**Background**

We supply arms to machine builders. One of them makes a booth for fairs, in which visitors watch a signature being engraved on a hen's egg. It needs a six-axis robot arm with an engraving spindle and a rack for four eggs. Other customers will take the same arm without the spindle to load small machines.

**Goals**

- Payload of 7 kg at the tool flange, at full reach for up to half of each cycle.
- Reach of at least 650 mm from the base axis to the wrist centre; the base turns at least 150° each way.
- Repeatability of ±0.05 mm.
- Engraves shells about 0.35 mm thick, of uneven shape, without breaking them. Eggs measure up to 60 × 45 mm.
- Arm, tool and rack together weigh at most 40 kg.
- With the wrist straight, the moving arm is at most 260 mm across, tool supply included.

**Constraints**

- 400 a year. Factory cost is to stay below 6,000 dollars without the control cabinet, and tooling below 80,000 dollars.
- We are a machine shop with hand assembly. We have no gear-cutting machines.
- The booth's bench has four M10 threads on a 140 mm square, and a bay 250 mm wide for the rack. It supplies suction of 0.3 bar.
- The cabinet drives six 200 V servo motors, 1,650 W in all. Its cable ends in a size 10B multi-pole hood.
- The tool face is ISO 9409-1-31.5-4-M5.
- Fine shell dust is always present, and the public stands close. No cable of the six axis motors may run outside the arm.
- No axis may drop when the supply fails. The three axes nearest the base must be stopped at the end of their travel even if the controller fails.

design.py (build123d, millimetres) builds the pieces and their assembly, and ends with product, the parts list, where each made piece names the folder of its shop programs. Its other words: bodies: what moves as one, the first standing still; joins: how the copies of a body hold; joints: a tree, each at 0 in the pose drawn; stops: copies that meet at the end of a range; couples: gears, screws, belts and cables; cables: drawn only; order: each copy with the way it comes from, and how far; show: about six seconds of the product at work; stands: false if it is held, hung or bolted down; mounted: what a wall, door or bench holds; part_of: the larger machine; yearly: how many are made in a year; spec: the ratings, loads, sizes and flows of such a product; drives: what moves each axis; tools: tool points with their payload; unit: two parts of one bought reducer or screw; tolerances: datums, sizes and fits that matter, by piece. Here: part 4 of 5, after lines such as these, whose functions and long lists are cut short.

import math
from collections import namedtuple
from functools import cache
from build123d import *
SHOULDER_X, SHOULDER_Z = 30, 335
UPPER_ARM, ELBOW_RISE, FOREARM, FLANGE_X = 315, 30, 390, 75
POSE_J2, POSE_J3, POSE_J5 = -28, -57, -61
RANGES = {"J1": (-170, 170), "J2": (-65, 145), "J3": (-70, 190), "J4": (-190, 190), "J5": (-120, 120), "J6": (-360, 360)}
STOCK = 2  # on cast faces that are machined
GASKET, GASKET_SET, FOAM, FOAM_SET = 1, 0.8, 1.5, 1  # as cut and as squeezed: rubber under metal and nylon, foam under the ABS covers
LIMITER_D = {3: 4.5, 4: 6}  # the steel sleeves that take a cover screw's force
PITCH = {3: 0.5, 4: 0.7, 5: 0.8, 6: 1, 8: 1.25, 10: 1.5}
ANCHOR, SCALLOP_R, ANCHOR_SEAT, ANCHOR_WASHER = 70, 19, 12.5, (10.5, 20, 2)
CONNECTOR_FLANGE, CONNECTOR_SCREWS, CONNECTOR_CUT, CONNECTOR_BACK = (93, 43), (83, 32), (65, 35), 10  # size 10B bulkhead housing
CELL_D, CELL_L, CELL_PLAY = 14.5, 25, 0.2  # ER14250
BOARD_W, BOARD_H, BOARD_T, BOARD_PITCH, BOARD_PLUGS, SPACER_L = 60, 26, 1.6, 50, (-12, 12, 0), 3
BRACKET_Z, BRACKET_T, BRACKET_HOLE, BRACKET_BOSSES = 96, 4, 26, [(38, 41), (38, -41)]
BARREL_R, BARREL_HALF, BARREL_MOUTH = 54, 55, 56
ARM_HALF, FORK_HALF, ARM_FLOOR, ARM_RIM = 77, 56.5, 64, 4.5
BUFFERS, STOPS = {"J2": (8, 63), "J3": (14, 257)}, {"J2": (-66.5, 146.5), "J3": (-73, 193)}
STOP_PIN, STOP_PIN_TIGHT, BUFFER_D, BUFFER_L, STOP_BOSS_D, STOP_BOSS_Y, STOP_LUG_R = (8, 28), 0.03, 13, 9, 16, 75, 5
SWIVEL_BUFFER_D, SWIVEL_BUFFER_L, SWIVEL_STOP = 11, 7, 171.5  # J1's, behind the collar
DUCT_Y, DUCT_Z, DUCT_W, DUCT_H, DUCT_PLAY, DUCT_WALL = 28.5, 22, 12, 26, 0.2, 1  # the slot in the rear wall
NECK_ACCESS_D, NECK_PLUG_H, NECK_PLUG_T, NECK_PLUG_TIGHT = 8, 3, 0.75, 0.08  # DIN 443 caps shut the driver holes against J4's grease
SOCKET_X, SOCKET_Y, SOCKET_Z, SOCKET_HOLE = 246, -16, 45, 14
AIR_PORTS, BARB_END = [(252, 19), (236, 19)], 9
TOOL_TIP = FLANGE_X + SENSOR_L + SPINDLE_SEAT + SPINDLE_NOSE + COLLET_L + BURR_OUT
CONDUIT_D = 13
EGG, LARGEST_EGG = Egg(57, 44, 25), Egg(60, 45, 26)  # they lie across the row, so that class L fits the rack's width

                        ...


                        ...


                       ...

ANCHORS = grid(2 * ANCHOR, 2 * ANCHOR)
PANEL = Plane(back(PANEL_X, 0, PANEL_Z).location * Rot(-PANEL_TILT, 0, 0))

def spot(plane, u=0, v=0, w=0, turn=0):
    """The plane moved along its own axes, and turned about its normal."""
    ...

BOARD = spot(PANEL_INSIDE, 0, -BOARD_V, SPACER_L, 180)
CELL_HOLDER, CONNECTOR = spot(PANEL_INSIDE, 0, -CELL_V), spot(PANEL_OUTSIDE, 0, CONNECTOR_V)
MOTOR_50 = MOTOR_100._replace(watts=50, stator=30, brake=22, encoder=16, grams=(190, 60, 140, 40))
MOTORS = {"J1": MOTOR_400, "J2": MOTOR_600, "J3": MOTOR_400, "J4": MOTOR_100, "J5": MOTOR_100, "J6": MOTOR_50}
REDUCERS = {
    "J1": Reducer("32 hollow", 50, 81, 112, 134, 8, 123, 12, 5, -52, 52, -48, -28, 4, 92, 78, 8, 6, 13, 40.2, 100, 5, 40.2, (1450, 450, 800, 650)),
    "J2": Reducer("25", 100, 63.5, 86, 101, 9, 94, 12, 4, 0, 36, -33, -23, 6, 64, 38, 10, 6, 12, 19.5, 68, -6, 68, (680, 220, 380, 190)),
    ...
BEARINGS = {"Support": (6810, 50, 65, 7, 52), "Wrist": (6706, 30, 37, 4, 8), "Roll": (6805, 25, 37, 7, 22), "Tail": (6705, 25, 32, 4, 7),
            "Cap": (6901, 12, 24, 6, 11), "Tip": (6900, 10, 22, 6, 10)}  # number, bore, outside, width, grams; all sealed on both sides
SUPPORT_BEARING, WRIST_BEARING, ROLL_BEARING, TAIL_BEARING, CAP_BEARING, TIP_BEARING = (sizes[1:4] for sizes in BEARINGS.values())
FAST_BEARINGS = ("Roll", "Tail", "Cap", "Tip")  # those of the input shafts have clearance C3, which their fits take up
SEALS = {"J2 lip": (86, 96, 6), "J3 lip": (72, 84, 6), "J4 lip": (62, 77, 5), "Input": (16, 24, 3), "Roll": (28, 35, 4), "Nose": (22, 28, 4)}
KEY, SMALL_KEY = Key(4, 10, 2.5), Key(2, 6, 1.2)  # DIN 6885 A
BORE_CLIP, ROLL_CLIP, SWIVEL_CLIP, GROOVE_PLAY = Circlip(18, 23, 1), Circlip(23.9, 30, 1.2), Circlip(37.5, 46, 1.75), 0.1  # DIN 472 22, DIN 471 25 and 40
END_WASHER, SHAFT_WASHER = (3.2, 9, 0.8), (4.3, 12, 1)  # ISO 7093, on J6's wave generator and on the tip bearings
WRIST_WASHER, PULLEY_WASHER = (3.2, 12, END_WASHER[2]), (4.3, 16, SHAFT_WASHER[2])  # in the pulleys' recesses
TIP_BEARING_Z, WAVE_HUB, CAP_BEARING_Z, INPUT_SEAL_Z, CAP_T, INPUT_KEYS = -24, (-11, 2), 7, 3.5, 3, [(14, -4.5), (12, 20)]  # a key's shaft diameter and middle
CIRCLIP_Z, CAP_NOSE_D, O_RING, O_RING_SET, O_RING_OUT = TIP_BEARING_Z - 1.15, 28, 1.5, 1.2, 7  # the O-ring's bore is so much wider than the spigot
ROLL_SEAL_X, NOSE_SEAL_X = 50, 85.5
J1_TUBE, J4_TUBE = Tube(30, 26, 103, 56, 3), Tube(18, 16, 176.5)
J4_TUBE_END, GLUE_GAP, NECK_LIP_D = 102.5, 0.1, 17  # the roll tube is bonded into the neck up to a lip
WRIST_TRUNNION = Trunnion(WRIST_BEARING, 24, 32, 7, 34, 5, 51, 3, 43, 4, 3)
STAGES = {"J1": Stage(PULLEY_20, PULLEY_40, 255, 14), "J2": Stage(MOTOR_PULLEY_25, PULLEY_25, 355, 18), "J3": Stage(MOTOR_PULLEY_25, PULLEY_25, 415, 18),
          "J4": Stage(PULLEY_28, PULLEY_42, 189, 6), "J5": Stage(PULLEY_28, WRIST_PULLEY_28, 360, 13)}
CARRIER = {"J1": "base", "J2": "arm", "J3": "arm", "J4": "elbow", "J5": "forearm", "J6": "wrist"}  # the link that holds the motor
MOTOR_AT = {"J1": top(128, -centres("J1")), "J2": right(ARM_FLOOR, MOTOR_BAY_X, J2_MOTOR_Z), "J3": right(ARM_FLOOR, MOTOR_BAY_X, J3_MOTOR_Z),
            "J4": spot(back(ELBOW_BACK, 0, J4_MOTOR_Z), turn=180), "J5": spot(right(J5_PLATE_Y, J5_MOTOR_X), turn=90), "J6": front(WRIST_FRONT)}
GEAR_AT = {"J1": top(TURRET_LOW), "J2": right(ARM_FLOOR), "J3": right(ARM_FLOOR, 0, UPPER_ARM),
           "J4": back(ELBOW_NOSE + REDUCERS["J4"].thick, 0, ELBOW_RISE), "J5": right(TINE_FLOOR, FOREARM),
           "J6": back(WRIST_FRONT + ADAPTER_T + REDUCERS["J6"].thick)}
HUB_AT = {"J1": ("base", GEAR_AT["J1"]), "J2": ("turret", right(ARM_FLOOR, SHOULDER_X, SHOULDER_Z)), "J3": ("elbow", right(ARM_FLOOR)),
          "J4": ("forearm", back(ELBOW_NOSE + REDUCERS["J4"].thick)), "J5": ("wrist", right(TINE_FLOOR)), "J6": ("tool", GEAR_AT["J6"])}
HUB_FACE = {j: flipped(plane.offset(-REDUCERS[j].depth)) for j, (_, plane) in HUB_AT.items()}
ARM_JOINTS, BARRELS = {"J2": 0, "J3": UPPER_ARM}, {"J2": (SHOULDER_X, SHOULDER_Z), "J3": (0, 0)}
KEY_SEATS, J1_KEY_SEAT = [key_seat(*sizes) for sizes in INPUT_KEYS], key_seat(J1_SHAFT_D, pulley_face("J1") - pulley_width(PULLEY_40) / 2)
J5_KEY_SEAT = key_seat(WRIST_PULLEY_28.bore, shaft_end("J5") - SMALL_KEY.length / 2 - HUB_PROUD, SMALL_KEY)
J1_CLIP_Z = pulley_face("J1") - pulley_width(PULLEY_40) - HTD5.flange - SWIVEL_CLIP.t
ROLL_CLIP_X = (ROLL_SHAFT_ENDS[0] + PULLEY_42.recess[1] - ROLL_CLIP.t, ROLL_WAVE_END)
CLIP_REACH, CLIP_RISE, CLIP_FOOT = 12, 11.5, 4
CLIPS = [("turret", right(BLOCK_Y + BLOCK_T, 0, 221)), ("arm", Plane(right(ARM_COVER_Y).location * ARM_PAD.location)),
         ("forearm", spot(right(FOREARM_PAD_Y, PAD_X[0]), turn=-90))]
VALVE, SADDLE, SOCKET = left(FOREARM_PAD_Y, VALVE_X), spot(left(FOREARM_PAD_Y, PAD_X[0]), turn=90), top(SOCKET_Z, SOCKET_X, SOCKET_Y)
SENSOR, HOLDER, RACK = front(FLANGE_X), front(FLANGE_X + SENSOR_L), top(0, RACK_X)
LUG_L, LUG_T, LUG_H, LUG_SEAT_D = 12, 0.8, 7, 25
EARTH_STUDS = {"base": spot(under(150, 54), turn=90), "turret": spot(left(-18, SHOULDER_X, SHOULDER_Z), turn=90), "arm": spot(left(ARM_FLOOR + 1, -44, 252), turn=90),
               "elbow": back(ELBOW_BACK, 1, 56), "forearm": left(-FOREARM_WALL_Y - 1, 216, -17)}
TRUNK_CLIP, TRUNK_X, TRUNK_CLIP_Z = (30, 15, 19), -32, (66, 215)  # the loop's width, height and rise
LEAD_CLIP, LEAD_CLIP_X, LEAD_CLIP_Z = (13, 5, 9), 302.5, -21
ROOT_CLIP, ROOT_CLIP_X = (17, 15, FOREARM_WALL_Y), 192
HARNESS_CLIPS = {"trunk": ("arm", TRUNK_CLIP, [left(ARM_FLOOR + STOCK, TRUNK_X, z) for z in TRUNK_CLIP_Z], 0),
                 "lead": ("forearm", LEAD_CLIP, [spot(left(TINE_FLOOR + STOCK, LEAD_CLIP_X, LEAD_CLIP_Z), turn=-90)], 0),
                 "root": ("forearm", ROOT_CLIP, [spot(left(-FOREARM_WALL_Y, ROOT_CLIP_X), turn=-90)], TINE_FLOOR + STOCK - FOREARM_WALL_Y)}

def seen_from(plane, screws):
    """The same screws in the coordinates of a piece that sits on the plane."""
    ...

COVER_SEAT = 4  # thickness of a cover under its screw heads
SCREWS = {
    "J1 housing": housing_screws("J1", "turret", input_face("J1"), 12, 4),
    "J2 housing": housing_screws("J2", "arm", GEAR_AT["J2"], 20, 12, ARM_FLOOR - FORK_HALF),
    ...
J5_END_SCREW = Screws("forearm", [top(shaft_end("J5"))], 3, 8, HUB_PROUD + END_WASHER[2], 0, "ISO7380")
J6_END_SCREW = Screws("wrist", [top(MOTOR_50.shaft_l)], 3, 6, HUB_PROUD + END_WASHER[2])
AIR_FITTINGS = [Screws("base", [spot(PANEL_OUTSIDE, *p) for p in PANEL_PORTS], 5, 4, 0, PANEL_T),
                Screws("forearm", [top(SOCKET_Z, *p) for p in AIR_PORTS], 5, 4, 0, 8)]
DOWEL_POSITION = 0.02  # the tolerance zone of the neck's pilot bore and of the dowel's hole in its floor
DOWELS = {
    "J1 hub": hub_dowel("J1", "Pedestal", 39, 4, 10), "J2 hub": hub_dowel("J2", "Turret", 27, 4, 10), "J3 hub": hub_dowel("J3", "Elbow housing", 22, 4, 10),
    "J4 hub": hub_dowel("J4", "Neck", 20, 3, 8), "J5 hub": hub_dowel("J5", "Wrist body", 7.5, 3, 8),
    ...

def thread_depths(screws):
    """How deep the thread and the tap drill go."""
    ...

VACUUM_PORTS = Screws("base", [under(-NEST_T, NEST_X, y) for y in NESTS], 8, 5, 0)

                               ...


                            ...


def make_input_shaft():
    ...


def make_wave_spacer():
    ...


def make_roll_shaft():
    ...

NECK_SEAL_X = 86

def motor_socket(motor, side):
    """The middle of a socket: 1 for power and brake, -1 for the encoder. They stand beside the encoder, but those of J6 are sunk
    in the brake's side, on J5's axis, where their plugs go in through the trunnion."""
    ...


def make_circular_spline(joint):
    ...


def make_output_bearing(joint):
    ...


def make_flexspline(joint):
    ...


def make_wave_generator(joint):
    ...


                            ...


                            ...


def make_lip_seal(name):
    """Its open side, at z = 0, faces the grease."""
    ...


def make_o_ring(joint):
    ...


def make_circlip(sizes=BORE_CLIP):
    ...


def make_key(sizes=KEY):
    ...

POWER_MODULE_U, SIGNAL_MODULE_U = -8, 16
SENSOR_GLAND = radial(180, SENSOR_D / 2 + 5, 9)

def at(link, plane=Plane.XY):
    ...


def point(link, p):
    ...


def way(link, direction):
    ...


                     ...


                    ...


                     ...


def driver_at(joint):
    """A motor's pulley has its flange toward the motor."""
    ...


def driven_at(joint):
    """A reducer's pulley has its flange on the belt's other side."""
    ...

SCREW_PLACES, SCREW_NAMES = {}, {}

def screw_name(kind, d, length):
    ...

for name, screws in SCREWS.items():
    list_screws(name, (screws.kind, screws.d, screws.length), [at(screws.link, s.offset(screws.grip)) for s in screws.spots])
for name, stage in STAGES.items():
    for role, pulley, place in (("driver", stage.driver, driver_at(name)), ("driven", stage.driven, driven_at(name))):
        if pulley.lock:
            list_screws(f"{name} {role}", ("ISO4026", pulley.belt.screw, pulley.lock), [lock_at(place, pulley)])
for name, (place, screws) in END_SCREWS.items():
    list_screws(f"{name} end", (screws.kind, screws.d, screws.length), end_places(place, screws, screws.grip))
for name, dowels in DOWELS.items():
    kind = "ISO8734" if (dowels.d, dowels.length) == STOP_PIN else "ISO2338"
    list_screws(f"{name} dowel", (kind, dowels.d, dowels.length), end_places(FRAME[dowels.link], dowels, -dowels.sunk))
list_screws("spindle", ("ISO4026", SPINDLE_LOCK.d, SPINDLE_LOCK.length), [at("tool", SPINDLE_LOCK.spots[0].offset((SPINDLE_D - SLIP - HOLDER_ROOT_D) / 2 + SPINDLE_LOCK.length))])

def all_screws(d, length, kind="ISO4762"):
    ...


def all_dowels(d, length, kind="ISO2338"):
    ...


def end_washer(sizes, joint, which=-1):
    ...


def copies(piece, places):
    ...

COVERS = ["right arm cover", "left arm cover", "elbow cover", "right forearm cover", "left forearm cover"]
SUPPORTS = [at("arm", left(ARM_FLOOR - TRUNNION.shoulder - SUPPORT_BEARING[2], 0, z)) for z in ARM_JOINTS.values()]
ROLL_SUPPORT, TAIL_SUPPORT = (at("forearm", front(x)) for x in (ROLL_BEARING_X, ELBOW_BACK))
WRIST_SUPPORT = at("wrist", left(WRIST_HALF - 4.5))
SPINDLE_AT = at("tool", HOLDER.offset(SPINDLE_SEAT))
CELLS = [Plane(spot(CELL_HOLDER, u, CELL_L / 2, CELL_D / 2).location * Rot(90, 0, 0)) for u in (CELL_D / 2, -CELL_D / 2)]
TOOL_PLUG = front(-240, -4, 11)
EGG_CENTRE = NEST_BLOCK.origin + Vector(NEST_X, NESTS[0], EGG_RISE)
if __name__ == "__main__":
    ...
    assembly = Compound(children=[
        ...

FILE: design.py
        gear_at("J4") * make_circular_spline("J4"),  # J4 circular spline-1
        gear_at("J4") * make_output_bearing("J4"),  # J4 output bearing-1
        at(*HUB_AT["J4"]) * make_flexspline("J4"),  # J4 flexspline-1
        input_at("J4") * make_wave_generator("J4"),  # J4 wave generator-1
        gear_at("J5") * make_circular_spline("J5"),  # J5 circular spline-1
        gear_at("J5") * make_output_bearing("J5"),  # J5 output bearing-1
        at(*HUB_AT["J5"]) * make_flexspline("J5"),  # J5 flexspline-1
        input_at("J5") * make_wave_generator("J5"),  # J5 wave generator-1
        gear_at("J6") * make_circular_spline("J6"),  # J6 circular spline-1
        gear_at("J6") * make_output_bearing("J6"),  # J6 output bearing-1
        at(*HUB_AT["J6"]) * make_flexspline("J6"),  # J6 flexspline-1
        input_at("J6") * make_wave_generator("J6"),  # J6 wave generator-1
        gear_at("J2") * make_shoulder_input_cap(),  # Shoulder input cap-1
        gear_at("J3") * make_elbow_input_cap(),  # Elbow input cap-1
        gear_at("J2") * Pos(0, 0, REDUCERS["J2"].thick - O_RING_SET / 2) * make_o_ring("J2"),  # J2 O-ring-1
        gear_at("J3") * Pos(0, 0, REDUCERS["J3"].thick - O_RING_SET / 2) * make_o_ring("J3"),  # J3 O-ring-1
        *copies(make_input_shaft(), map(input_at, ARM_JOINTS)),  # Input shaft
        *copies(make_wave_spacer(), map(input_at, ARM_JOINTS)),  # Wave spacer
        *copies(make_key(), [*[input_at(j) * seat.location for j in ARM_JOINTS for seat in KEY_SEATS], input_at("J1") * J1_KEY_SEAT.location]),  # Key
        input_at("J5") * J5_KEY_SEAT.location * make_key(SMALL_KEY),  # Small key-1
        *copies(make_circlip(), [gear_at(j) * Pos(0, 0, CIRCLIP_Z) for j in ARM_JOINTS]),  # Circlip
        *copies(make_circlip(ROLL_CLIP), [at("forearm", spot(front(x), turn=180)) for x in ROLL_CLIP_X]),  # Roll circlip
        input_at("J1") * Pos(0, 0, J1_CLIP_Z) * make_circlip(SWIVEL_CLIP),  # Swivel circlip-1
        *[end_washer(SHAFT_WASHER, j, 0) for j in ARM_JOINTS],  # Shaft washer
        *[end_washer(PULLEY_WASHER, j) for j in ARM_JOINTS],  # Pulley washer
        end_washer(WRIST_WASHER, "J5"),  # Wrist washer-1
        end_washer(END_WASHER, "J6"),  # End washer-1
        at("forearm", spot(front(0), turn=180)) * make_roll_shaft(),  # Roll shaft-1
        *copies(make_inner_ring(TIP_BEARING), [gear_at(j) * Pos(0, 0, TIP_BEARING_Z) for j in ARM_JOINTS]),  # Tip bearing inner
        *copies(make_outer_ring(TIP_BEARING), [gear_at(j) * Pos(0, 0, TIP_BEARING_Z) for j in ARM_JOINTS]),  # Tip bearing outer
        *copies(make_inner_ring(CAP_BEARING), [gear_at(j) * Pos(0, 0, CAP_BEARING_Z) for j in ARM_JOINTS]),  # Cap bearing inner
        *copies(make_outer_ring(CAP_BEARING), [gear_at(j) * Pos(0, 0, CAP_BEARING_Z) for j in ARM_JOINTS]),  # Cap bearing outer
        *copies(make_inner_ring(SUPPORT_BEARING), SUPPORTS),  # Support bearing inner
        *copies(make_outer_ring(SUPPORT_BEARING), SUPPORTS),  # Support bearing outer
        ROLL_SUPPORT * make_inner_ring(ROLL_BEARING),  # Roll bearing inner-1
        ROLL_SUPPORT * make_outer_ring(ROLL_BEARING),  # Roll bearing outer-1
        TAIL_SUPPORT * make_inner_ring(TAIL_BEARING),  # Tail bearing inner-1
        TAIL_SUPPORT * make_outer_ring(TAIL_BEARING),  # Tail bearing outer-1
        WRIST_SUPPORT * make_inner_ring(WRIST_BEARING),  # Wrist bearing inner-1
        WRIST_SUPPORT * make_outer_ring(WRIST_BEARING),  # Wrist bearing outer-1
        at("turret", right(BARREL_HALF - 7, SHOULDER_X, SHOULDER_Z)) * make_lip_seal("J2 lip"),  # J2 lip seal-1
        at("elbow", right(BARREL_HALF - 7)) * make_lip_seal("J3 lip"),  # J3 lip seal-1
        at("forearm", back(NECK_SEAL_X + SEALS["J4 lip"][2])) * make_lip_seal("J4 lip"),  # J4 lip seal-1
        *copies(make_lip_seal("Input"), [gear_at(j) * Pos(0, 0, INPUT_SEAL_Z) for j in ARM_JOINTS]),  # Input seal
        at("forearm", back(ROLL_SEAL_X + SEALS["Roll"][2])) * make_lip_seal("Roll"),  # Roll seal-1
        at("forearm", front(NOSE_SEAL_X)) * make_lip_seal("Nose"),  # Nose seal-1

        *all_dowels(3, 8),  # Dowel 3x8
        *all_dowels(4, 10),  # Dowel 4x10
        *all_dowels(*STOP_PIN, "ISO8734"),  # Stop pin 8x28
        *all_screws(3, 4, "ISO4026"),  # Set screw M3x4
        *all_screws(3, 6, "ISO4026"),  # Set screw M3x6
        *all_screws(4, 4, "ISO4026"),  # Set screw M4x4
        *all_screws(4, 6, "ISO4026"),  # Set screw M4x6
        *all_screws(3, 6),  # Screw M3x6
        *all_screws(3, 8),  # Screw M3x8
        *all_screws(3, 10),  # Screw M3x10
        *all_screws(3, 12),  # Screw M3x12
        *all_screws(3, 20),  # Screw M3x20
        *all_screws(3, 25),  # Screw M3x25
        *all_screws(4, 8),  # Screw M4x8
        *all_screws(4, 10),  # Screw M4x10
        *all_screws(4, 12),  # Screw M4x12
        *all_screws(4, 16),  # Screw M4x16
        *all_screws(4, 20),  # Screw M4x20
        *all_screws(5, 10),  # Screw M5x10
        *all_screws(5, 12),  # Screw M5x12
        *all_screws(5, 16),  # Screw M5x16
        *all_screws(6, 8),  # Screw M6x8
        *all_screws(6, 20),  # Screw M6x20
        *all_screws(3, 6, "ISO7380"),  # Button screw M3x6
        *all_screws(3, 8, "ISO7380"),  # Button screw M3x8
        *all_screws(4, 10, "ISO7380"),  # Button screw M4x10
        *all_screws(4, 12, "ISO7380"),  # Button screw M4x12
        *all_screws(5, 6, "ISO7380"),  # Button screw M5x6
    ])


# ================================================================ harness
X, Y, Z = Vector(1, 0, 0), Vector(0, 1, 0), Vector(0, 0, 1)
# The lines through the arm: 0 to 9 are the power and encoder cables of J2 to J6, then the user's cable, two air tubes and the earth wire.
POWER_D, ENCODER_D, USER_D, AIR_D, EARTH_D = (6.5, 6.5, 6.5, 4.5, 4.5, 4.5), 4, 4.5, 3, 2.5
USER_LINE, AIR_LINE, EARTH_LINE = 10, 11, 13
# Their places in the bundle: round through J1 and the trunnions, wide under the arm's cover; the last eight flat in the duct, and small in the roll tube.
ROUND = [(3.8, -6), (3, 3.4), (-4, 5), (7.6, 3.9), (-1.6, -8), (-5.6, -2.1), (-8.3, 1.3), (-5.8, -6.5), (1.6, -0.7), (4.9, 7.2), (0.6, 8.4), (-2.3, -0.3), (5.5, -1.1), (-1.9, -4)]
WIDE = [(6.3, -3.7), (4.4, 2.8), (-7.5, 3.6), (11.4, 2.3), (-1.5, -4.7), (-5.7, -1.5), (-11.6, -0.3), (-8.6, -4.7), (1.3, -0.4), (8, 4.8), (0.3, 4.5), (-2.6, 1.8), (7.7, 1.1), (-2.3, -1.1)]
FLAT = [(-7.8, 1.8), (-5.4, -2.6), (3, -2.4), (5.6, 2.5), (0.3, 1.5), (-3.7, 0.6), (7.1, -1.3), (-2, -1.8)]
SMALL = [(-4.9, 0.9), (-3.8, -3.5), (4.6, -0.4), (1.5, 2.8), (0.5, -2.4), (-2, 3.5), (3.9, -4.2), (-1.3, 0.7)]
TRUNK_Y, TURN_X = ARM_FLOOR + STOCK + TRUNK_CLIP[2], -73
# Stations of the trunk: link, middle, direction, the way across, and the bundle's shape.
TRUNK = {"bracket": ("base", (0, 0, BRACKET_Z - 1), Z, X, ROUND), "swivel": ("turret", (0, 0, 240), Z, X, ROUND), "turret": ("turret", (17, 1, 302), (0.5, 0.15, 1), X, ROUND),
         "barrel": ("turret", (SHOULDER_X, 36, SHOULDER_Z), Y, X, ROUND), "shoulder": ("arm", (0, 59, 0), Y, X, ROUND), "rise": ("arm", (-11, TRUNK_Y, 26), (-0.6, 0, 1), X, WIDE),
         "lower clip": ("arm", (TRUNK_X, TRUNK_Y, TRUNK_CLIP_Z[0]), Z, X, WIDE), "upper clip": ("arm", (TRUNK_X, TRUNK_Y, TRUNK_CLIP_Z[1]), Z, X, WIDE),
         "fall": ("arm", (-6, TRUNK_Y, UPPER_ARM - 26), (0.35, 0, 1), X, WIDE), "elbow": ("arm", (0, 60, UPPER_ARM), -Y, X, ROUND),
         "inside": ("elbow", (-23, DUCT_Y + 1, 14), (-1, -0.15, 0.5), Z, FLAT), "duct": ("elbow", (-46, DUCT_Y, DUCT_Z), -X, Z, FLAT),
         "guide": ("elbow", (TURN_X, DUCT_Y, DUCT_Z), -X, Z, FLAT), "tube": ("elbow", (TURN_X, 0, ELBOW_RISE), X, Z, SMALL), "root": ("forearm", (ROOT_CLIP_X + 4, 0, 0), X, Z, SMALL)}


def in_trunk(line, last, first="bracket"):
    names, stations = list(TRUNK), []
    for name in names[names.index(first):names.index(last) + 1]:
        link, middle, direction, across, places = TRUNK[name]
        along, (u, v) = Vector(direction).normalized(), places[line - len(ROUND)]
        up = along.cross(Vector(across)).normalized()
        place = Vector(middle) + up.cross(along) * u + up * v
        if name == "tube" and stations:  # a half circle from the duct
            span = place - stations[-1][1]
            stations.append((link, place - span / 2 - X * span.length / 2, span))
        stations.append((link, place, along))
    return stations


def from_connector(side, v):
    """From the back of the power module (side 1) or the signal module (side -1), round that side of the J1 motor."""
    start = spot(CONNECTOR, POWER_MODULE_U if side > 0 else SIGNAL_MODULE_U, v, -CONNECTOR_BACK).origin
    return [("base", start, (1, side, 0)), ("base", (-66, 35.5 * side, start.Z), X), ("base", (-22, 35.5 * side, start.Z), X)]


def from_port(number):
    start = AIR_FITTINGS[0].spots[number].offset(-BARB_END).origin
    return [("base", start, (1, math.copysign(0.4, start.Y), 0)), ("base", (-66, math.copysign(35, start.Y), start.Z - 2), X), ("base", (-22, math.copysign(35, start.Y), start.Z - 6), X)]


def to_trunk(stations, line, last):
    """On from the motor's side, in a bow, up into the bracket."""
    _, (_, y, z), _ = stations[-1]
    (u, v), side = ROUND[line], math.copysign(1, y)
    return [*stations, ("base", (u + 10, v / 2 + 18 * side, z + (BRACKET_Z - z) / 5), (0.15, -side, 0.6)), *in_trunk(line, last)]


def at_motor(joint, side, direction, from_behind=False):
    motor = MOTORS[joint]
    face = motor_socket(motor, side) + (Z * -5 if from_behind else X * 0.095 * motor.frame)
    return (CARRIER[joint], MOTOR_AT[joint].from_local_coords(face), direction)


def to_wrist(across, x=0):
    """From the forearm's root through the lead clip and the left trunnion, so far across the flat bundle."""
    return [("forearm", (232, 30, -26 + across), (1, 0.6, -0.1)), ("forearm", (264, 44, -25 + across), (1, 0.1, 0.1)), ("forearm", (LEAD_CLIP_X, 46, LEAD_CLIP_Z + across), X),
            ("forearm", (350, 47, across), X), ("forearm", (FOREARM - 15 + x, 48, across), X), ("forearm", (FOREARM + x, 33, across), -Y)]


def motor_leads(side):
    """The stations of each motor's power and brake cable (side 1) or encoder cable (side -1)."""
    k, s = side < 0, side
    j1, j2, j3, j4, j5, j6 = (from_connector(side, v) for v in ((-14, -10, -6, -2, 2, 6) if k else (-12.5, -6, 0.5, 6, 10.5, 15)))
    return [
        [*j1, ("base", (2, 24 * s, 38), (0, -0.8 * s, -0.6)), at_motor("J1", s, -X)],
        [*to_trunk(j2, k, "lower clip"), ("arm", (-15, TRUNK_Y, 94 - 6 * k), (0.3, -0.3 * k, 1)), at_motor("J2", s, -Y, True)],
        [*to_trunk(j3, 2 + k, "lower clip"), ("arm", (-26 + 6 * k, TRUNK_Y + 2, 140), (0.3, -0.1, 1)), at_motor("J3", s, -Y, True)],
        [*to_trunk(j4, 4 + k, "elbow"), ("elbow", (9, 42, -5 - 2 * s), (0.4, -1, -0.3)), at_motor("J4", s, -Y)],
        [*to_trunk(j5, 6 + k, "root"), ("forearm", (216, 20 - 2 * s, 16), (0.6, 1, 0.7)), ("forearm", (238 - 4 * s, 39, 33 - s), X), at_motor("J5", s, -Z)],
        [*to_trunk(j6, 8 + k, "root"), *to_wrist(4 * s), at_motor("J6", s, -Y)]]


def to_lug(link):
    """The station at the mouth of an earth lug's barrel, heading in."""
    return link, spot(EARTH_STUDS[link], LUG_L - 2, 0, LUG_H).origin, -EARTH_STUDS[link].z_dir


def from_lug(link):
    return *to_lug(link)[:2], EARTH_STUDS[link].z_dir


def cable(d, finish, stations):
    return {"d": d, "finish": finish, "through": [[link, point(link, p), way(link, direction)] for link, p, direction in stations]}


def in_clip(number):
    link, plane = CLIPS[number]
    return [(link, spot(plane, 0, CLIP_REACH + v, CLIP_RISE).origin, plane.y_dir) for v in (-14, 10)]


# The conduit has a bow on the bench behind the pedestal for J1, one behind the upper arm for J2 to J4, and one ahead of the wrist for J5 and J6
# It slides in its clips. While it is fitted, the controller keeps J4 within 90 degrees and J6 within 180; the bare arm has its whole ranges. Its plug goes into a socket of the booth.
CONDUIT = [("base", TOOL_PLUG.origin, -X), ("base", (-340, -4, 7), -X), ("base", (-400, -62, 7), -Y), ("base", (-340, -120, 7), X), ("base", (-75, -120, 8), X),
           ("base", (0, -104, 90), (0, 0.15, 1)), *in_clip(0), ("turret", (-70, -122, 330), (-1, -0.1, 0.3)), ("arm", (-140, -117, 170), (0.3, 0, 1)), *in_clip(1),
           ("elbow", (35, -100, 66), (1, 0.4, 0.4)), ("elbow", (110, -70, 58), (1, 0, -0.1)), *in_clip(2),
           ("wrist", (2, -74, 82), Z), ("wrist", (43, -76, 124), X), ("wrist", (84, -76, 82), -Z), ("wrist", (84, -76, 42), -Z), ("tool", SENSOR.from_local_coords(SENSOR_GLAND.origin), Y)]
CABLES = [*[cable(d, "orange rubber", run) for d, run in zip(POWER_D, motor_leads(1))],
          *[cable(ENCODER_D, "green rubber", run) for run in motor_leads(-1)],
          cable(USER_D, "grey rubber", [*to_trunk(from_connector(-1, 10.5), USER_LINE, "root"), ("forearm", (228, SOCKET_Y + 4, 22), (1, -0.3, 0.2)), ("forearm", SOCKET.offset(-7).origin, Z)]),
          *[cable(AIR_D, "blue plastic", [*to_trunk(from_port(k), AIR_LINE + k, "root"), ("forearm", (x - 14 + 2 * k, y - 5 - 2 * k, 24), (1, 0.3, 0.25)), ("forearm", (x, y, SOCKET_Z - BARB_END), Z)])
            for k, (x, y) in enumerate(AIR_PORTS)],
          cable(CONDUIT_D, "black rubber", CONDUIT)]

EARTH_WIRES = [cable(EARTH_D, "#9ac21e plastic", run) for run in (
    [*from_connector(-1, 14.5), ("base", (40, -24, 82), (1, 0.5, 0.4)), to_lug("base")],
    [from_lug("base"), ("base", (56, 6, 96), (-0.2, 0, -1)), ("base", (24, 0, 74), -X), *in_trunk(EARTH_LINE, "turret"), to_lug("turret")],
    [from_lug("turret"), *in_trunk(EARTH_LINE, "upper clip", "barrel"), ("arm", (-42, TRUNK_Y, 231), (-0.3, 0, 1)), to_lug("arm")],
    [from_lug("arm"), ("arm", (-35, TRUNK_Y - 1, 254), (0.8, 0, 1)), *in_trunk(EARTH_LINE, "guide", "fall"), ("elbow", (-82, 14, 40), (0, -1, 0.9)), to_lug("elbow")],
    [from_lug("elbow"), ("elbow", (-83, 1, 42), (0, 0, -1)), *in_trunk(EARTH_LINE, "root", "tube"), to_lug("forearm")],
    [from_lug("forearm"), *to_wrist(0, 6), ("wrist", (7, MOTOR_50.frame / 2, 0), -Y)])]
BACKUP_ENDS = [*[(c.offset(CELL_L).origin, (0.25, 0, 1)) for c in CELLS], (spot(CONNECTOR, SIGNAL_MODULE_U - 6, 14, -CONNECTOR_BACK).origin, (1, 0, 1))]
BACKUP_WIRES = [cable(1.1, f"{colour} plastic", [("base", end + BOARD.x_dir * pole, heading), ("base", spot(BOARD, u + pole, 4 - BOARD_H / 2, BOARD_T + 1).origin, Z)])
                for (end, heading), u in zip(BACKUP_ENDS, BOARD_PLUGS) for colour, pole in (("red", -1), ("black", 1))]


# ================================================================ the engraving program
LEAN = 0.35  # the share of the shell's slope that the burr follows


def burr_at(along, across, lift=0.4, turn=0):
    """Joint values that bring the burr to the egg's shell, so far from its crown and so high above it."""
    radius, length = EGG.d / 2, EGG.length - EGG.blunt if along > 0 else EGG.blunt
    height = radius * math.sqrt(1 - (across / radius) ** 2 - (along / length) ** 2)
    normal = Vector(LEAN * along / length ** 2, LEAN * across / radius ** 2, height / radius ** 2).normalized()
    wrist = EGG_CENTRE + Vector(along, across, height) + normal * (TOOL_TIP + lift)
    j1 = math.degrees(math.atan2(wrist.Y, wrist.X))
    out, up, fore = math.hypot(wrist.X, wrist.Y) - SHOULDER_X, wrist.Z - SHOULDER_Z, math.hypot(FOREARM, ELBOW_RISE)
    span = math.hypot(out, up)
    j2 = math.degrees(math.atan2(out, up) - math.acos((UPPER_ARM ** 2 + span ** 2 - fore ** 2) / (2 * UPPER_ARM * span)))
    j3 = math.degrees(math.acos((UPPER_ARM ** 2 + fore ** 2 - span ** 2) / (2 * UPPER_ARM * fore)) - math.atan2(ELBOW_RISE, FOREARM)) - 90
    aim = -normal.rotate(Axis.Z, -j1).rotate(Axis.Y, j3 - j2)
    return {"J1": j1, "J2": j2 - POSE_J2, "J3": j3 - POSE_J3, "J4": math.degrees(math.atan2(aim.Y, -aim.Z)), "J5": -math.degrees(math.acos(aim.X)) - POSE_J5, "J6": turn}


SIGNATURE = [(-9, -1), (-6, 4), (-3, -1), (0, 4), (3, -1), (6, 4), (9, -1)]
MOVES = [({"J1": 35, "J2": 35, "J3": 45, "J4": 50, "J5": 10, "J6": 60}, 1.2), (burr_at(*SIGNATURE[0], 45), 1.4), *[(burr_at(*p), 0.35) for p in SIGNATURE],
         (burr_at(*SIGNATURE[-1], 45), 0.5), ({"J1": -30, "J2": 10, "J3": 40, "J4": -30, "J5": 125, "J6": -60}, 1), (dict.fromkeys(RANGES, 0), 1)]

# ================================================================ lists of pieces
WHITE, BLACK, BLUE = "#eceeec paint", "#1b1e20 paint", "#1c4fb4 plastic"
MADE = {
    ("cast iron", BLACK): ["Pedestal"],
    ("aluminium A356", WHITE): ["Turret", "Upper arm", "Elbow housing", "Forearm"],
    ("ABS", BLUE): ["Right arm cover", "Left arm cover", "Right forearm cover", "Left forearm cover"],
    ("ABS", "#eceeec plastic"): ["Elbow cover"],
    ("PA12", "#eceeec plastic"): ["Wrist cap", "Hose saddle", "Cell holder", "Harness bracket", "Cable guide"],
    ("foam", "#6b5a4a rubber"): ["Arm gasket", "Forearm gasket", "Elbow gasket"],  # closed-cell CR
    ("rubber NBR", "#6b5a4a rubber"): ["Panel gasket", "Bottom gasket", "Wrist gasket"],
    ("aluminium 5052-H32", BLACK): ["Collar half", "Rack stand"],
    ("mild steel S235", BLACK): ["Bottom plate", "Connector panel"],
    ("mild steel S235", WHITE): ["Turret block"],
    ("mild steel S235", "zinc steel"): ["Base motor plate", "Arm motor plate", "Small motor plate", "Pulley flange"],
    ("aluminium 5052-H32", WHITE): ["Neck sleeve"],
    ("aluminium 6061-T6", WHITE): ["Neck"],
    ("aluminium 6061-T6", "#1c4fb4 paint"): ["Wrist body", "Port plate"],
    ("aluminium 6061-T6", "aluminium"): ["Motor adapter", "Roll tube", "Spindle holder", "Shoulder input cap", "Elbow input cap",
                                         *[f"Pulley {n}T" for n in (20, 25, 28, 40, 42)], "Motor pulley 25T", "Wrist pulley 28T"],
    ("alloy steel 42CrMo4", "blackened steel"): ["Trunnion", "Wrist trunnion", "Input shaft", "Wave spacer", "Roll shaft"],
    ("stainless steel 303", "stainless steel"): ["Tool flange"],
    ("acetal (POM)", "white plastic"): ["Swivel tube"],
    ("acetal (POM)", "black plastic"): ["Nest block"],
    ("silicone", "black rubber"): ["Nest liner"],
    ("FR4", "green plastic"): ["Battery board"],
}
HANDPIECE = "brushless spindle motor 24 V 40 W, 16 mm, with 2.35 collet and 0.5 mm diamond burr"
MOTOR_PARTS, GEAR_PARTS = ("Stator", "Rotor", "Brake", "Encoder"), ("circular spline", "output bearing", "flexspline", "wave generator")


def female_threads(screws, deep):
    return [{"male": False, "d": screws.d, "pitch": PITCH[screws.d], "from": list(s.origin), "to": list(s.offset(-deep).origin)} for s in screws.spots]


def gear_pieces(joint):
    gear = REDUCERS[joint]
    unit = f"strain wave reducer unit, size {gear.size}, {gear.ratio}:1, with sealed crossed-roller output"
    pieces = {f"{joint} {part}": {"bought": unit, "material": "steel", "finish": "steel", "grams": grams} for part, grams in zip(GEAR_PARTS, gear.grams)}
    pieces[f"{joint} flexspline"]["threads"] = female_threads(seen_from(HUB_AT[joint][1], SCREWS[f"{joint} hub"]), gear.hub_thread)
    if joint == "J1":
        pieces["J1 circular spline"]["threads"] = female_threads(seen_from(GEAR_AT[joint], SCREWS["J1 tube"]), 6)
    if joint == "J5":
        pieces["J5 wave generator"]["threads"] = female_threads(J5_END_SCREW, thread_depths(J5_END_SCREW)[0])
    return pieces


def bought(name, material, finish, grams, **more):
    return {"bought": name, "material": material, "finish": finish, "grams": grams, **more}


PIECES = {
    **{name: {"folder": name.lower().replace(" ", "_"), "material": material, "finish": finish} for (material, finish), names in MADE.items() for name in names},
    **{f"{part} {m.watts} W": bought(f"AC servo motor 200 V {m.watts} W, {m.frame} frame, short robot version with {m.shaft_l} mm shaft, 24 V brake and absolute encoder"
                                     + (", with shaft seal" if m == MOTORS["J6"] else ""), material, finish, grams)
       for m in MOTORS.values() for part, grams, material, finish in
       zip(MOTOR_PARTS, m.grams, ("steel", "steel", "steel", "plastic"), ("#30343a paint", "steel", "#7d828a paint", "black plastic"))},
    **{name: piece for joint in REDUCERS for name, piece in gear_pieces(joint).items()},
    **{f"{j} belt": bought(f"timing belt HTD {s.length}-{s.driver.belt.pitch}M-{s.driver.belt.width}", "rubber CR", "black rubber", round(s.length * s.driver.belt.width / 280)) for j, s in STAGES.items()},
    **{f"{name} seal": bought("radial shaft seal {}x{}x{} NBR".format(*s), "rubber NBR", "black rubber", round(s[0] * s[2] / 30)) for name, s in SEALS.items()},
    **{f"{j} O-ring": {"bought": f"ORING {REDUCERS[j].pilot + O_RING_OUT}x{O_RING}"} for j in ARM_JOINTS},
    **{f"{name} bearing {part}": bought("ball bearing {}-2RS {}x{}x{}".format(*sizes) + (", clearance C3" if name in FAST_BEARINGS else ""), "steel", "steel", round(share * sizes[-1], 1))
       for name, sizes in BEARINGS.items() for part, share in (("inner", 0.35), ("outer", 0.65))},
    **{screw_name(*size): {"bought": "{} M{}x{}".format(*size), "finish": "zinc steel"} for size in SCREW_PLACES if size[0] not in ("ISO2338", "ISO8734")},
    **{screw_name(*size): {"bought": "{} {}x{}".format(*size)} for size in SCREW_PLACES if size[0] == "ISO2338"},
    **{f"Limiter M{d}": bought(f"compression limiter for M{d}, {outside} x {FOAM_SET + COVER_SEAT}", "steel", "zinc steel", d / 8) for d, outside in LIMITER_D.items()},
    "Stop pin 8x28": bought("hardened dowel pin ISO 8734 8x28", "bearing steel 100Cr6", "steel", 11),
    "Anchor screw": bought("socket head screw M10, class 12.9, zinc flake ISO 10683, into the bench", "steel", "zinc steel", 32, hosted=True,
                           threads=[{"male": True, "d": 10, "pitch": PITCH[10], "from": [0, 0, -4], "to": [0, 0, -ANCHOR_SEAT - ANCHOR_WASHER[2]]}]),
    "Anchor washer": {"bought": "ISO7089 M10", "finish": "zinc steel"},
    "Insert": {"bought": "INSERT M3x4"},
    "Adapter dowel": {"bought": "ISO2338 3x10"},
    "Flange dowel": {"bought": "ISO2338 5x10"},
    "Circlip": bought("circlip DIN 472 22x1", "spring steel", "blackened steel", 1, flexible=True),
    "Roll circlip": bought("circlip DIN 471 25x1.2", "spring steel", "blackened steel", 2, flexible=True),
    "Swivel circlip": bought("circlip DIN 471 40x1.75", "spring steel", "blackened steel", 6, flexible=True),
    **{f"{name} washer": bought("large washer {}x{}x{}".format(*sizes), "steel", "zinc steel", grams)
       for name, sizes, grams in (("Shaft", SHAFT_WASHER, 0.8), ("Pulley", PULLEY_WASHER, 1.5), ("Wrist", WRIST_WASHER, 0.7), ("End", END_WASHER, 0.4))},
    "Earth lug": bought("right-angle crimp ring terminal M4, protective earth", "copper", "tin", 1),
    **{f"{name.title()} clip": bought(f"screw-on stand-off with cable tie, {sizes[2]} high", "PA6", "white plastic", 2) for name, (_, sizes, *_) in HARNESS_CLIPS.items()},
    **{f"{name} grommet": bought(f"split cable grommet for a {hole} mm hole", "rubber NBR", "black rubber", grams)
       for name, hole, grams in (("Base", BRACKET_HOLE, 2), ("Turret", J1_TUBE.bore, 3), ("Neck", NECK_LIP_D, 0.5), ("Wrist", WRIST_TRUNNION.bore, 3))},
    "Key": bought("parallel key DIN 6885 A 4x4x10", "steel", "steel", 1),
    "Small key": bought("parallel key DIN 6885 A 2x2x6", "steel", "steel", 0.2),
    "Board spacer": bought("nylon spacer 3.2x6x3", "PA6", "white plastic", 0.1),
    "Encoder cell": bought("lithium cell ER14250 3.6 V with lead and plug", "steel", "#1f7fc0 plastic", 10),
    "Base connector": bought("modular bulkhead connector, size 10B, with earth, a power module of 20 contacts 500 V 16 A and a signal module of 36 contacts 32 V 4 A", "aluminium", "#9a9da0 paint", 190),
    "Air fitting": bought("bulkhead air fitting M5 for 3 mm tube, push-in outside and barbed inside", "brass", "chrome", 3, threads=[{"male": True, "d": 5, "pitch": PITCH[5], "from": [0, 0, 0], "to": [0, 0, -4]}]),
    "Vacuum fitting": bought("push-in fitting M8 for 4 mm tube", "brass", "chrome", 8, threads=[{"male": True, "d": 8, "pitch": PITCH[8], "from": [0, 0, 0], "to": [0, 0, -VACUUM_PORTS.length]}]),
    "Stop buffer": bought("urethane bush 8x13x9, 95 Shore A", "rubber PU", "#77797c plastic", 1),
    "Swivel buffer": bought("urethane bush 8x11x7, 95 Shore A", "rubber PU", "#77797c plastic", 0.4),
    "Fork plug": bought("blanking plug for a 44 mm hole", "TPE", "#dfe3e6 plastic", 7),
    "Neck plug": bought(f"sealing cap DIN 443 for a hole of {NECK_ACCESS_D} mm", "steel", "zinc steel", 0.6),
    "User socket": bought("square-flange socket M12, 8 poles", "zinc", "black plastic", 18, threads=[{"male": True, "d": 12, "pitch": 1, "from": [0, 0, 2], "to": [0, 0, 8]}]),
    "Socket cap": bought("screw cap for an M12 socket", "aluminium", "aluminium", 3, threads=[{"male": False, "d": 12, "pitch": 1, "from": [0, 0, 0], "to": [0, 0, 6.5]}]),
    "Conduit clip": bought("conduit clip for 13 mm conduit", "PA6", "black plastic", 4),
    "Tool plug": bought("round cable plug M17, 12 poles", "zinc", "black plastic", 45),
    "Force sensor": bought("force sensor 200 N, 24 V, with ISO 9409-1-31.5 face", "aluminium", "#35b4d0 paint", 190, threads=female_threads(seen_from(SENSOR, SCREWS["holder"]), 9)),
    "Lead grommet": bought("cable grommet for a 6 mm hole", "rubber NBR", "black rubber", 0.2),
    "Spindle": bought(HANDPIECE, "steel", "#3a3c42 paint", 65),
    "Spindle rotor": bought(HANDPIECE, "steel", "steel", 20),
    "Burr": bought(HANDPIECE, "steel", "steel", 1),
    "Egg": bought("hen's egg", "eggshell", "#f0bd94 paint", 60, prop=True),
}
PIECES["Rotor 50 W"]["threads"] = female_threads(J6_END_SCREW, thread_depths(J6_END_SCREW)[0])


def one(*names): return [f"{name}-1" for name in names]
def some(name, *numbers): return [f"{name}-{n}" for n in numbers]
def rings(name, n=1): return [f"{name} bearing inner-{n}", f"{name} bearing outer-{n}"]
def gear_unit(joint): return one(*[f"{joint} {part}" for part in GEAR_PARTS])
def motor_unit(joint): return [f"{part} {MOTORS[joint].watts} W-{2 if joint in ('J3', 'J5') else 1}" for part in MOTOR_PARTS]
def motor_case_of(joint): return [name for name in motor_unit(joint) if not name.startswith("Rotor")]


def limiters_of(name):
    before = sum(len(SCREWS[other].spots) for other in COVERS[:COVERS.index(name)] if SCREWS[other].d == SCREWS[name].d)
    return some(f"Limiter M{SCREWS[name].d}", *range(before + 1, before + len(SCREWS[name].spots) + 1))


DRIVER = dict(zip(STAGES, ["Pulley 20T-1", *some("Motor pulley 25T", 1, 2), *some("Pulley 28T", 1, 2)]))
DRIVEN = dict(zip(STAGES, ["Pulley 40T-1", *some("Pulley 25T", 1, 2), "Pulley 42T-1", "Wrist pulley 28T-1"]))
PLATE = dict(zip(STAGES, ["Base motor plate-1", *some("Arm motor plate", 1, 2), *some("Small motor plate", 1, 2)]))
LUG = {link: f"Earth lug-{k + 1}" for k, link in enumerate(EARTH_STUDS)}
LINERS = some("Nest liner", 1, 2, 3, 4)
NECK_PLUGS = some("Neck plug", *range(1, len(SCREWS["neck"].spots) + 1))
LINKS = {
    "base": [*one("Pedestal", "J1 flexspline")],
    "turret": [*one("Turret", "Swivel tube", "Turret grommet", "Circlip", "J2 flexspline", "J2 lip seal", "Support bearing outer", "Tip bearing outer", "Conduit clip"), *some("Turret block", 1, 2), *gear_unit("J1")[:2]],
    "arm": [*one("Upper arm", "Right arm cover", "Left arm cover", "Shoulder input cap", "Elbow input cap", "J2 O-ring", "J3 O-ring"), "Conduit clip-2", *gear_unit("J2")[:2], *gear_unit("J3")[:2],
            *[c for name in ("Stop buffer", "Trunk clip", "Trunnion", "Arm gasket", "Insert", "Support bearing inner", "Cap bearing outer", "Input seal") for c in some(name, 1, 2)]],
    "elbow": [*one("Elbow housing", "Elbow gasket", "Elbow cover", "Cable guide", "J3 flexspline", "J3 lip seal", "Roll seal", "Roll bearing outer", "Tail bearing outer"),
              "Circlip-2", "Support bearing outer-2", "Tip bearing outer-2", *gear_unit("J4")[:2]],
    "forearm": [*one("Forearm", "Neck", "Roll tube", "Fork plug", "User socket", "Socket cap", "Wrist trunnion", "Right forearm cover", "Left forearm cover", "Port plate", "Hose saddle",
                     "Lead clip", "Root clip", "Neck grommet", "Wrist grommet", "J4 flexspline", "J4 lip seal", "Nose seal", "Wrist bearing inner"), "Conduit clip-3",
                *NECK_PLUGS, *some("Neck sleeve", 1, 2), *some("Forearm gasket", 1, 2), *some("Air fitting", 3, 4), *some("Insert", *range(3, 15)), *gear_unit("J5")[:2]],
    "wrist": [*one("Wrist body", "Wrist gasket", "Wrist cap", "Motor adapter", "J5 flexspline", "Wrist bearing outer"), *some("Adapter dowel", 1, 2), *gear_unit("J6")[:2]],
    "tool": [*one("Tool flange", "J6 flexspline", "Flange dowel", "Force sensor", "Spindle holder", "Lead grommet", "Spindle"), *SCREW_NAMES["spindle"]],
}
INPUTS = {"J1": ["Key-5", *one("Pulley flange", "Swivel circlip")],
          **{j: [*[f"{name}-{n}" for name in ("Input shaft", "Wave spacer", "Tip bearing inner", "Cap bearing inner", "Shaft washer", "Pulley washer")],
                 *SCREW_NAMES[f"{j} end"], *some("Key", 2 * n - 1, 2 * n)] for n, j in enumerate(ARM_JOINTS, 1)},
          "J4": [*one("Roll shaft", "Roll bearing inner", "Tail bearing inner"), *some("Roll circlip", 1, 2), *SCREW_NAMES["J4 driven"]],
          "J5": [*one("Small key", "Wrist washer"), *SCREW_NAMES["J5 end"]]}
BODIES = {
    **{link: [*names, *[LUG[stud] for stud in LUG if stud == link], *[c for name, screws in SCREWS.items() if screws.link == link for c in SCREW_NAMES[name]],
              *[c for name, dowels in DOWELS.items() if dowels.link == link for c in SCREW_NAMES[f"{name} dowel"]],
              *[c for name in COVERS if SCREWS[name].link == link for c in limiters_of(name)],
              *[c for j in MOTORS if CARRIER[j] == link for c in motor_case_of(j) + ([PLATE[j], f"{j} belt-1"] if j in STAGES else [])]] for link, names in LINKS.items()},
    **{f"{j} input": [gear_unit(j)[3], DRIVEN[j], *names] for j, names in INPUTS.items()},
    **{f"{j} rotor": [motor_unit(j)[1], DRIVER[j], *SCREW_NAMES[f"{j} driver"]] for j in STAGES},
    "J6 input": [gear_unit("J6")[3], motor_unit("J6")[1], "End washer-1", *SCREW_NAMES["J6 end"]],
    "burr": one("Spindle rotor", "Burr"),
}
AXES = {"J1": ("base", "turret", Z), "J2": ("turret", "arm", Y), "J3": ("arm", "elbow", -Y), "J4": ("elbow", "forearm", X), "J5": ("forearm", "wrist", -Y), "J6": ("wrist", "tool", X)}
# J1's flexspline stands still, and J2's motor rides on the link that moves: both turn with their joint.
INPUT_RATIO = {**{j: -gear.ratio for j, gear in REDUCERS.items()}, "J1": REDUCERS["J1"].ratio + 1, "J2": REDUCERS["J2"].ratio}
# Rated and peak N m, and degrees a second: the motor through its gearing at 75%, or the reducer's limit if that is lower.
# A reducer's limits are its average torque and repeated peak. Its life is reckoned from a lower torque: 87 N m at J2 and 52 at J3.
RATINGS = {"J1": (95, 280, 350), "J2": (140, 204, 335), "J3": (64, 107, 355), "J4": (17, 44, 480), "J5": (17, 37, 450), "J6": (5.9, 17.8, 705)}
POSE = {"J2": POSE_J2, "J3": POSE_J3, "J5": POSE_J5}


# ================================================================ order of assembly
def put(names, link=None, direction=None, travel=40):
    step = {"put": [names] if isinstance(names, str) else names}
    return {**step, "from": way(link, direction), "travel": travel} if link else step


def drive_in(name, travel=30, only=slice(None)):
    screws = SCREWS[name]
    return put(SCREW_NAMES[name][only], screws.link, screws.spots[only][0].z_dir, travel)


def each(name, count=1):
    """Screws that point different ways go in one after another."""
    return [drive_in(name, only=slice(k, k + count)) for k in range(0, len(SCREW_NAMES[name]), count)]


def lock(name, place):
    return {"put": SCREW_NAMES[name], "from": list(Plane(place).x_dir), "travel": 14}


def dowel(name, travel=30):
    return put(SCREW_NAMES[f"{name} dowel"], DOWELS[name].link, DOWELS[name].spots[0].z_dir, travel)


def earth(link, travel=40):
    return [put(LUG[link], link, EARTH_STUDS[link].z_dir, travel), drive_in(f"{link} earth", travel)]


def end_screw(joint, washer, link, out, which=-1):
    return [put(washer, link, out), put(SCREW_NAMES[f"{joint} end"][which], link, out)]


def group(name, *steps):
    return {"group": name, "steps": list(steps)}


def motor_group(joint):
    link, out = CARRIER[joint], MOTOR_AT[joint].z_dir
    return group(f"{joint} motor", put(motor_unit(joint)), put(PLATE[joint], link, out), drive_in(f"{joint} motor", 150),
                 put(DRIVER[joint], link, out), lock(f"{joint} driver", driver_at(joint)))


def belt_stage(joint):
    link, out = CARRIER[joint], MOTOR_AT[joint].z_dir
    return [motor_group(joint), put(f"@{joint} motor", link, out, 170), drive_in(f"{joint} plate"), put(f"{joint} belt-1", link, out), put(DRIVEN[joint], link, out)]


def arm_joint(joint, n, cap):
    """A reducer with its input shaft goes in through the right cheek, the trunnion through the left."""
    return [group(f"{joint} cap", put(cap), put(rings("Cap", n), "arm", Y), put(f"Input seal-{n}", "arm", Y)),
            group(f"{joint} shaft", put(f"Input shaft-{n}"), put(f"Key-{2 * n - 1}", "arm", X)),
            group(f"{joint} gear", put(gear_unit(joint)), put(f"@{joint} shaft", "arm", -Y), put(f"Wave spacer-{n}", "arm", Y), put(rings("Tip", n), "arm", Y), put(f"Circlip-{n}", "arm", Y),
                  *end_screw(joint, f"Shaft washer-{n}", "arm", Y, 0), put(f"{joint} O-ring-1", "arm", -Y), put(f"@{joint} cap", "arm", -Y), put(f"Key-{2 * n}", "arm", X, 60)),
            put(f"@{joint} gear", "arm", -Y, 60), drive_in(f"{joint} housing"), drive_in(f"{joint} hub", 130),
            put(f"Trunnion-{n}", "arm", Y), drive_in(f"{joint} trunnion")]


def cover(name, gasket, link, out, inserts):
    bench = group(name, put(f"{name}-1"), put([*limiters_of(name.lower()), *some("Insert", *inserts)], link, out))
    return [bench, put(gasket, link, out), put(f"@{name}", link, out), drive_in(name.lower())]


ORDER = [
    put("Pedestal-1"), *earth("base", 160), dowel("J1 hub", 60), dowel("J1 stop"), put("Swivel buffer-1", "base", Z),
    group("J1 gear", put(gear_unit("J1")), put("Swivel tube-1", "base", Z, 110), drive_in("J1 tube"), put("Turret grommet-1", "base", Z), put("Key-5", "base", X, 60)),
    group("shoulder", put("Turret-1"), dowel("J1 housing"), put("@J1 gear", "base", -Z), drive_in("J1 housing", 100), dowel("J2 hub", 40), put("J2 lip seal-1", "base", -Y),
          put(rings("Support"), "base", Y), drive_in("zero pin"), *earth("turret", 100)),
    put("@shoulder", "base", Z, 90), drive_in("J1 hub", 190),
    *[put(name, "base", -Z, 160) for name in (DRIVEN["J1"], "J1 belt-1", "Pulley flange-1", "Swivel circlip-1")],
    motor_group("J1"), put("@J1 motor", "base", -Z, 170), drive_in("J1 plate", 150), drive_in("plugs"),
    group("bracket", put("Harness bracket-1"), put("Base grommet-1", "base", Z)), put("@bracket", "base", -Z, 140), drive_in("bracket", 150),
    put("Collar half-1", "base", X, 90), put("Collar half-2", "base", -X, 90), *each("collar", 2),
    put("Turret block-1", "base", -Y), put("Turret block-2", "base", Y), *each("blocks", 2),
    group("upper arm", put("Upper arm-1"), put(SCREW_NAMES["arm stops dowel"], "arm", -Y), put(some("Stop buffer", 1, 2), "arm", Y), dowel("J2 housing"), dowel("J3 housing"),
          put(some("Trunk clip", 1, 2), "arm", Y), drive_in("trunk tie"), *earth("arm")),
    put("@upper arm", "arm", Z, 140), *arm_joint("J2", 1, "Shoulder input cap-1"),
    group("elbow", put("Elbow housing-1"), dowel("J3 hub"), put("J3 lip seal-1", "elbow", -Y), put(rings("Support", 2), "elbow", Y), put("Roll seal-1", "elbow", X), dowel("J4 housing")),
    put("@elbow", "arm", Z, 160), *arm_joint("J3", 2, "Elbow input cap-1"),
    *[step for n, j in enumerate(ARM_JOINTS, 1) for step in (*belt_stage(j), *end_screw(j, f"Pulley washer-{n}", "arm", -Y))],
    # The front bearing is pressed on the bench and goes in by its outer ring; the rear one follows, by both rings. The wave generator comes loose with its unit.
    group("roll shaft", put("Roll shaft-1"), put(rings("Roll"), "elbow", X)), put("@roll shaft", "elbow", X, 150), put(rings("Tail"), "elbow", -X),
    put(gear_unit("J4")[3], "elbow", X), put("Roll circlip-2", "elbow", X), put(gear_unit("J4")[:3], "elbow", X), drive_in("J4 housing", 45), put("Nose seal-1", "elbow", X),
    *belt_stage("J4"), put("Roll circlip-1", "elbow", -X), lock("J4 driven", driven_at("J4")), put("Cable guide-1", "elbow", -X), drive_in("guide"), *earth("elbow"),
    group("neck", put("Neck-1"), dowel("J4 hub"), put("Roll tube-1", "forearm", -X), put("Neck grommet-1", "forearm", X, 60)),
    group("forearm", put("Forearm-1"), dowel("neck"), put("@neck", "forearm", -X), drive_in("neck", 100),
          put(NECK_PLUGS, "forearm", -X, 180), put("J4 lip seal-1", "forearm", -X, 180),
          put("User socket-1", "forearm", Z), drive_in("socket"), put("Socket cap-1", "forearm", Z), put(some("Air fitting", 3, 4), "forearm", Z),
          put("Lead clip-1", "forearm", Y), drive_in("lead tie"), *earth("forearm", 80), dowel("J5 housing")),
    # The dowel lines up the hub's holes. The screws are set on the driver through the forearm's open left side.
    put("@forearm", "forearm", X, 180), drive_in("J4 hub", 340), put("Fork plug-1", "forearm", X, 130), put("Root clip-1", "forearm", Y, 80), drive_in("root tie", 80),
    put("Neck sleeve-1", "forearm", Y, 60), put("Neck sleeve-2", "forearm", -Y, 60), *each("sleeve", 2),
    group("wrist", put("Wrist body-1"), put(rings("Wrist"), "wrist", Y), put(some("Adapter dowel", 1, 2), "wrist", X)),
    put("@wrist", "forearm", X, 80), dowel("J5 hub"), group("J5 gear", put(gear_unit("J5")), put("Small key-1", "forearm", X)), put("@J5 gear", "forearm", -Y),
    drive_in("J5 housing"), drive_in("J5 hub", 85), put("Wrist trunnion-1", "forearm", Y), drive_in("J5 trunnion"), put("Wrist grommet-1", "forearm", Y),
    *belt_stage("J5"), *end_screw("J5", "Wrist washer-1", "forearm", -Y),
    # The flange's dowel is pressed in on the bench, with the flange's back on the anvil, so that J6's bearings take none of the force.
    group("tool flange", put("Tool flange-1"), put("Flange dowel-1", "wrist", X)),
    group("J6 drive", put(motor_unit("J6")), put("Motor adapter-1", "wrist", X), drive_in("J6 motor", 80), dowel("J6 housing"), put(gear_unit("J6"), "wrist", X), drive_in("J6 housing", 40),
          *end_screw("J6", "End washer-1", "wrist", X), put("@tool flange", "wrist", X), drive_in("J6 hub")),
    put("@J6 drive", "wrist", X, 80), drive_in("adapter", 50), put("Wrist gasket-1", "wrist", -X), put("Wrist cap-1", "wrist", -X), drive_in("wrist cap"), drive_in("tongue"),
    group("panel", put("Connector panel-1"), put("Base connector-1", "base", PANEL.z_dir), drive_in("connector"), put(some("Air fitting", 1, 2), "base", PANEL.z_dir),
          put(some("Board spacer", 1, 2), "base", -PANEL.z_dir), put("Battery board-1", "base", -PANEL.z_dir), drive_in("board"),
          put("Encoder cell-1", "base", -PANEL.z_dir), put("Encoder cell-2", "base", -PANEL.z_dir), put("Cell holder-1", "base", -PANEL.z_dir), drive_in("cell holder")),
    put("Panel gasket-1", "base", PANEL.z_dir), put("@panel", "base", PANEL.z_dir), drive_in("panel"), put("Bottom gasket-1", "base", -Z), put("Bottom plate-1", "base", -Z), drive_in("bottom"),
    *cover("Right arm cover", "Arm gasket-1", "arm", -Y, (1, 2)), *cover("Left arm cover", "Arm gasket-2", "arm", Y, ()), *cover("Elbow cover", "Elbow gasket-1", "elbow", -X, ()),
    *cover("Right forearm cover", "Forearm gasket-1", "forearm", -Y, range(3, 7)), *cover("Left forearm cover", "Forearm gasket-2", "forearm", Y, range(7, 15)),
    put("Port plate-1", "forearm", Y), drive_in("valve plate"), drive_in("valve ports"), put("Hose saddle-1", "forearm", Y), drive_in("saddle"),
    put("Force sensor-1", "tool", X), drive_in("sensor"),
    group("spindle", put("Spindle holder-1"), put(one("Spindle", "Spindle rotor", "Burr"), "tool", -X, 160), put(SCREW_NAMES["spindle"], "tool", -Z, 10),
          put("Lead grommet-1", "tool", -Y, 10)),
    put("@spindle", "tool", X), drive_in("holder"),
    *[step for k, (link, plane) in enumerate(CLIPS) for step in (put(f"Conduit clip-{k + 1}", link, plane.z_dir), drive_in(f"{link} clip"))],
    group("rack", put("Rack stand-1"), put("Nest block-1", "base", Z), *each("rack", 2), put(LINERS, "base", Z), put(some("Vacuum fitting", 1, 2, 3, 4), "base", -Z)),
    *[{"put": [name], "path": [[0, 0, 50], point("base", (x, y, 0))]} for k, (x, y) in enumerate(ANCHORS) for name in (f"Anchor washer-{k + 1}", f"Anchor screw-{k + 1}")],
    put("@rack", "base", X, 80), put("Egg-1", "base", Z), put("Tool plug-1", "base", Z),
]


def positioned(dowels, pilot):
    """The tolerances of a dowel's hole and of the pilot bore, on the piece's z axis, in whose floor it lies."""
    x, y, z = dowels.spots[0].origin
    return {"features": [{"at": place, "d": d, "position": DOWEL_POSITION} for place, d in (([x, y, z], dowels.d), ([0, 0, z - 1], pilot))]}


product = {
    "name": "Six-axis robot arm with egg-engraving spindle",
    "yearly": 400,
    "pieces": PIECES,
    "bodies": BODIES,
    "joins": [[a, b, "press"] for a, b in (
        *[(f"{name} bearing inner-{n}", f"{shaft}-{n}") for name, shaft in (("Tip", "Input shaft"), ("Cap", "Input shaft"), ("Support", "Trunnion")) for n in (1, 2)],
        ("Support bearing outer-1", "Turret-1"), ("Support bearing outer-2", "Elbow housing-1"), ("Wrist bearing inner-1", "Wrist trunnion-1"), ("Wrist bearing outer-1", "Wrist body-1"),
        *[(f"{name} bearing {part}-1", host) for part, host in (("inner", "Roll shaft-1"), ("outer", "Elbow housing-1")) for name in ("Roll", "Tail")], ("J4 wave generator-1", "Roll shaft-1"),
        ("J2 lip seal-1", "Turret-1"), ("J3 lip seal-1", "Elbow housing-1"), ("J4 lip seal-1", "Neck-1"), ("Input seal-1", "Shoulder input cap-1"), ("Input seal-2", "Elbow input cap-1"),
        ("Roll seal-1", "Elbow housing-1"), ("Nose seal-1", "J4 flexspline-1"), *[(plug, "Neck-1") for plug in NECK_PLUGS],
        *[(pin, f"{dowels.host}-1") for name, dowels in DOWELS.items() for pin in SCREW_NAMES[f"{name} dowel"]],
        *zip(["Swivel buffer-1", *some("Stop buffer", 1, 2)], SCREW_NAMES["J1 stop dowel"] + SCREW_NAMES["arm stops dowel"]),
        *[(sleeve, f"{name.capitalize()}-1") for name in COVERS for sleeve in limiters_of(name)],
        ("Adapter dowel-1", "Wrist body-1"), ("Adapter dowel-2", "Wrist body-1"), ("Flange dowel-1", "Tool flange-1"), ("Fork plug-1", "Forearm-1"),
        ("Lead grommet-1", "Spindle holder-1"), ("Turret grommet-1", "Swivel tube-1"), ("Base grommet-1", "Harness bracket-1"), ("Neck grommet-1", "Neck-1"), ("Wrist grommet-1", "Wrist trunnion-1"),
        *[(f"Insert-{n}", f"{name} cover-1") for name, numbers in (("Right arm", (1, 2)), ("Right forearm", range(3, 7)), ("Left forearm", range(7, 15))) for n in numbers])]
    + [[liner, "Nest block-1", "snap"] for liner in LINERS] + [["Egg-1", LINERS[0], "rests"], ["Roll tube-1", "Neck-1", "glue"]],
    # The ranges are the bare arm's. The controller's work zones keep arm and burr off the rack and the pedestal
    "joints": [
        *[{"name": j, "type": "hinge", "on": on, "moves": moves, "at": point(HUB_AT[j][0], HUB_FACE[j].origin), "axis": way(moves, axis),
           "range": [end - POSE.get(j, 0) for end in RANGES[j]]} for j, (on, moves, axis) in AXES.items()],
        *[{"name": f"{j} input", "type": "hinge", "on": CARRIER[j], "moves": f"{j} input", "at": list(gear_at(j).position), "axis": way(*AXES[j][1:])} for j in AXES],
        *[{"name": f"{j} rotor", "type": "hinge", "on": CARRIER[j], "moves": f"{j} rotor", "at": list(motor_at(j).position), "axis": way(*AXES[j][1:])} for j in STAGES],
        {"name": "spindle", "type": "hinge", "on": "tool", "moves": "burr", "at": list(SPINDLE_AT.position), "axis": way("tool", X)}],
    "stops": [*[{"joint": "J1", "at": way * SWIVEL_STOP, "between": [*SCREW_NAMES["J1 housing dowel"], "Swivel buffer-1"]} for way in (-1, 1)],
              *[{"joint": j, "at": angle - POSE[j], "between": [f"Stop buffer-{n}", f"{DOWELS[f'{j} hub'].host}-1"]} for n, j in enumerate(STOPS, 1) for angle in STOPS[j]]],
    "couples": [*[{"follows": f"{j} input", "drive": j, "ratio": INPUT_RATIO[j], "between": [gear_unit(j)[3], gear_unit(j)[0 if j == "J1" else 2]], "unit": True} for j in AXES],
                *[{"follows": f"{j} rotor", "drive": f"{j} input", "between": [DRIVER[j], DRIVEN[j]], "belt": f"{j} belt-1"} for j in STAGES]],
    "drives": [*[{"joint": j, "by": motor_unit(j)[:2], "rated": rated, "peak": peak, "speed": speed, "brake": True} for j, (rated, peak, speed) in RATINGS.items()],
               {"joint": "spindle", "by": one("Spindle", "Spindle rotor"), "rated": 0.012, "peak": 0.03, "speed": 180000, "brake": False}],
    "tools": [{"on": "Tool flange-1", "at": point("tool", SENSOR.origin), "payload_kg": 7}],
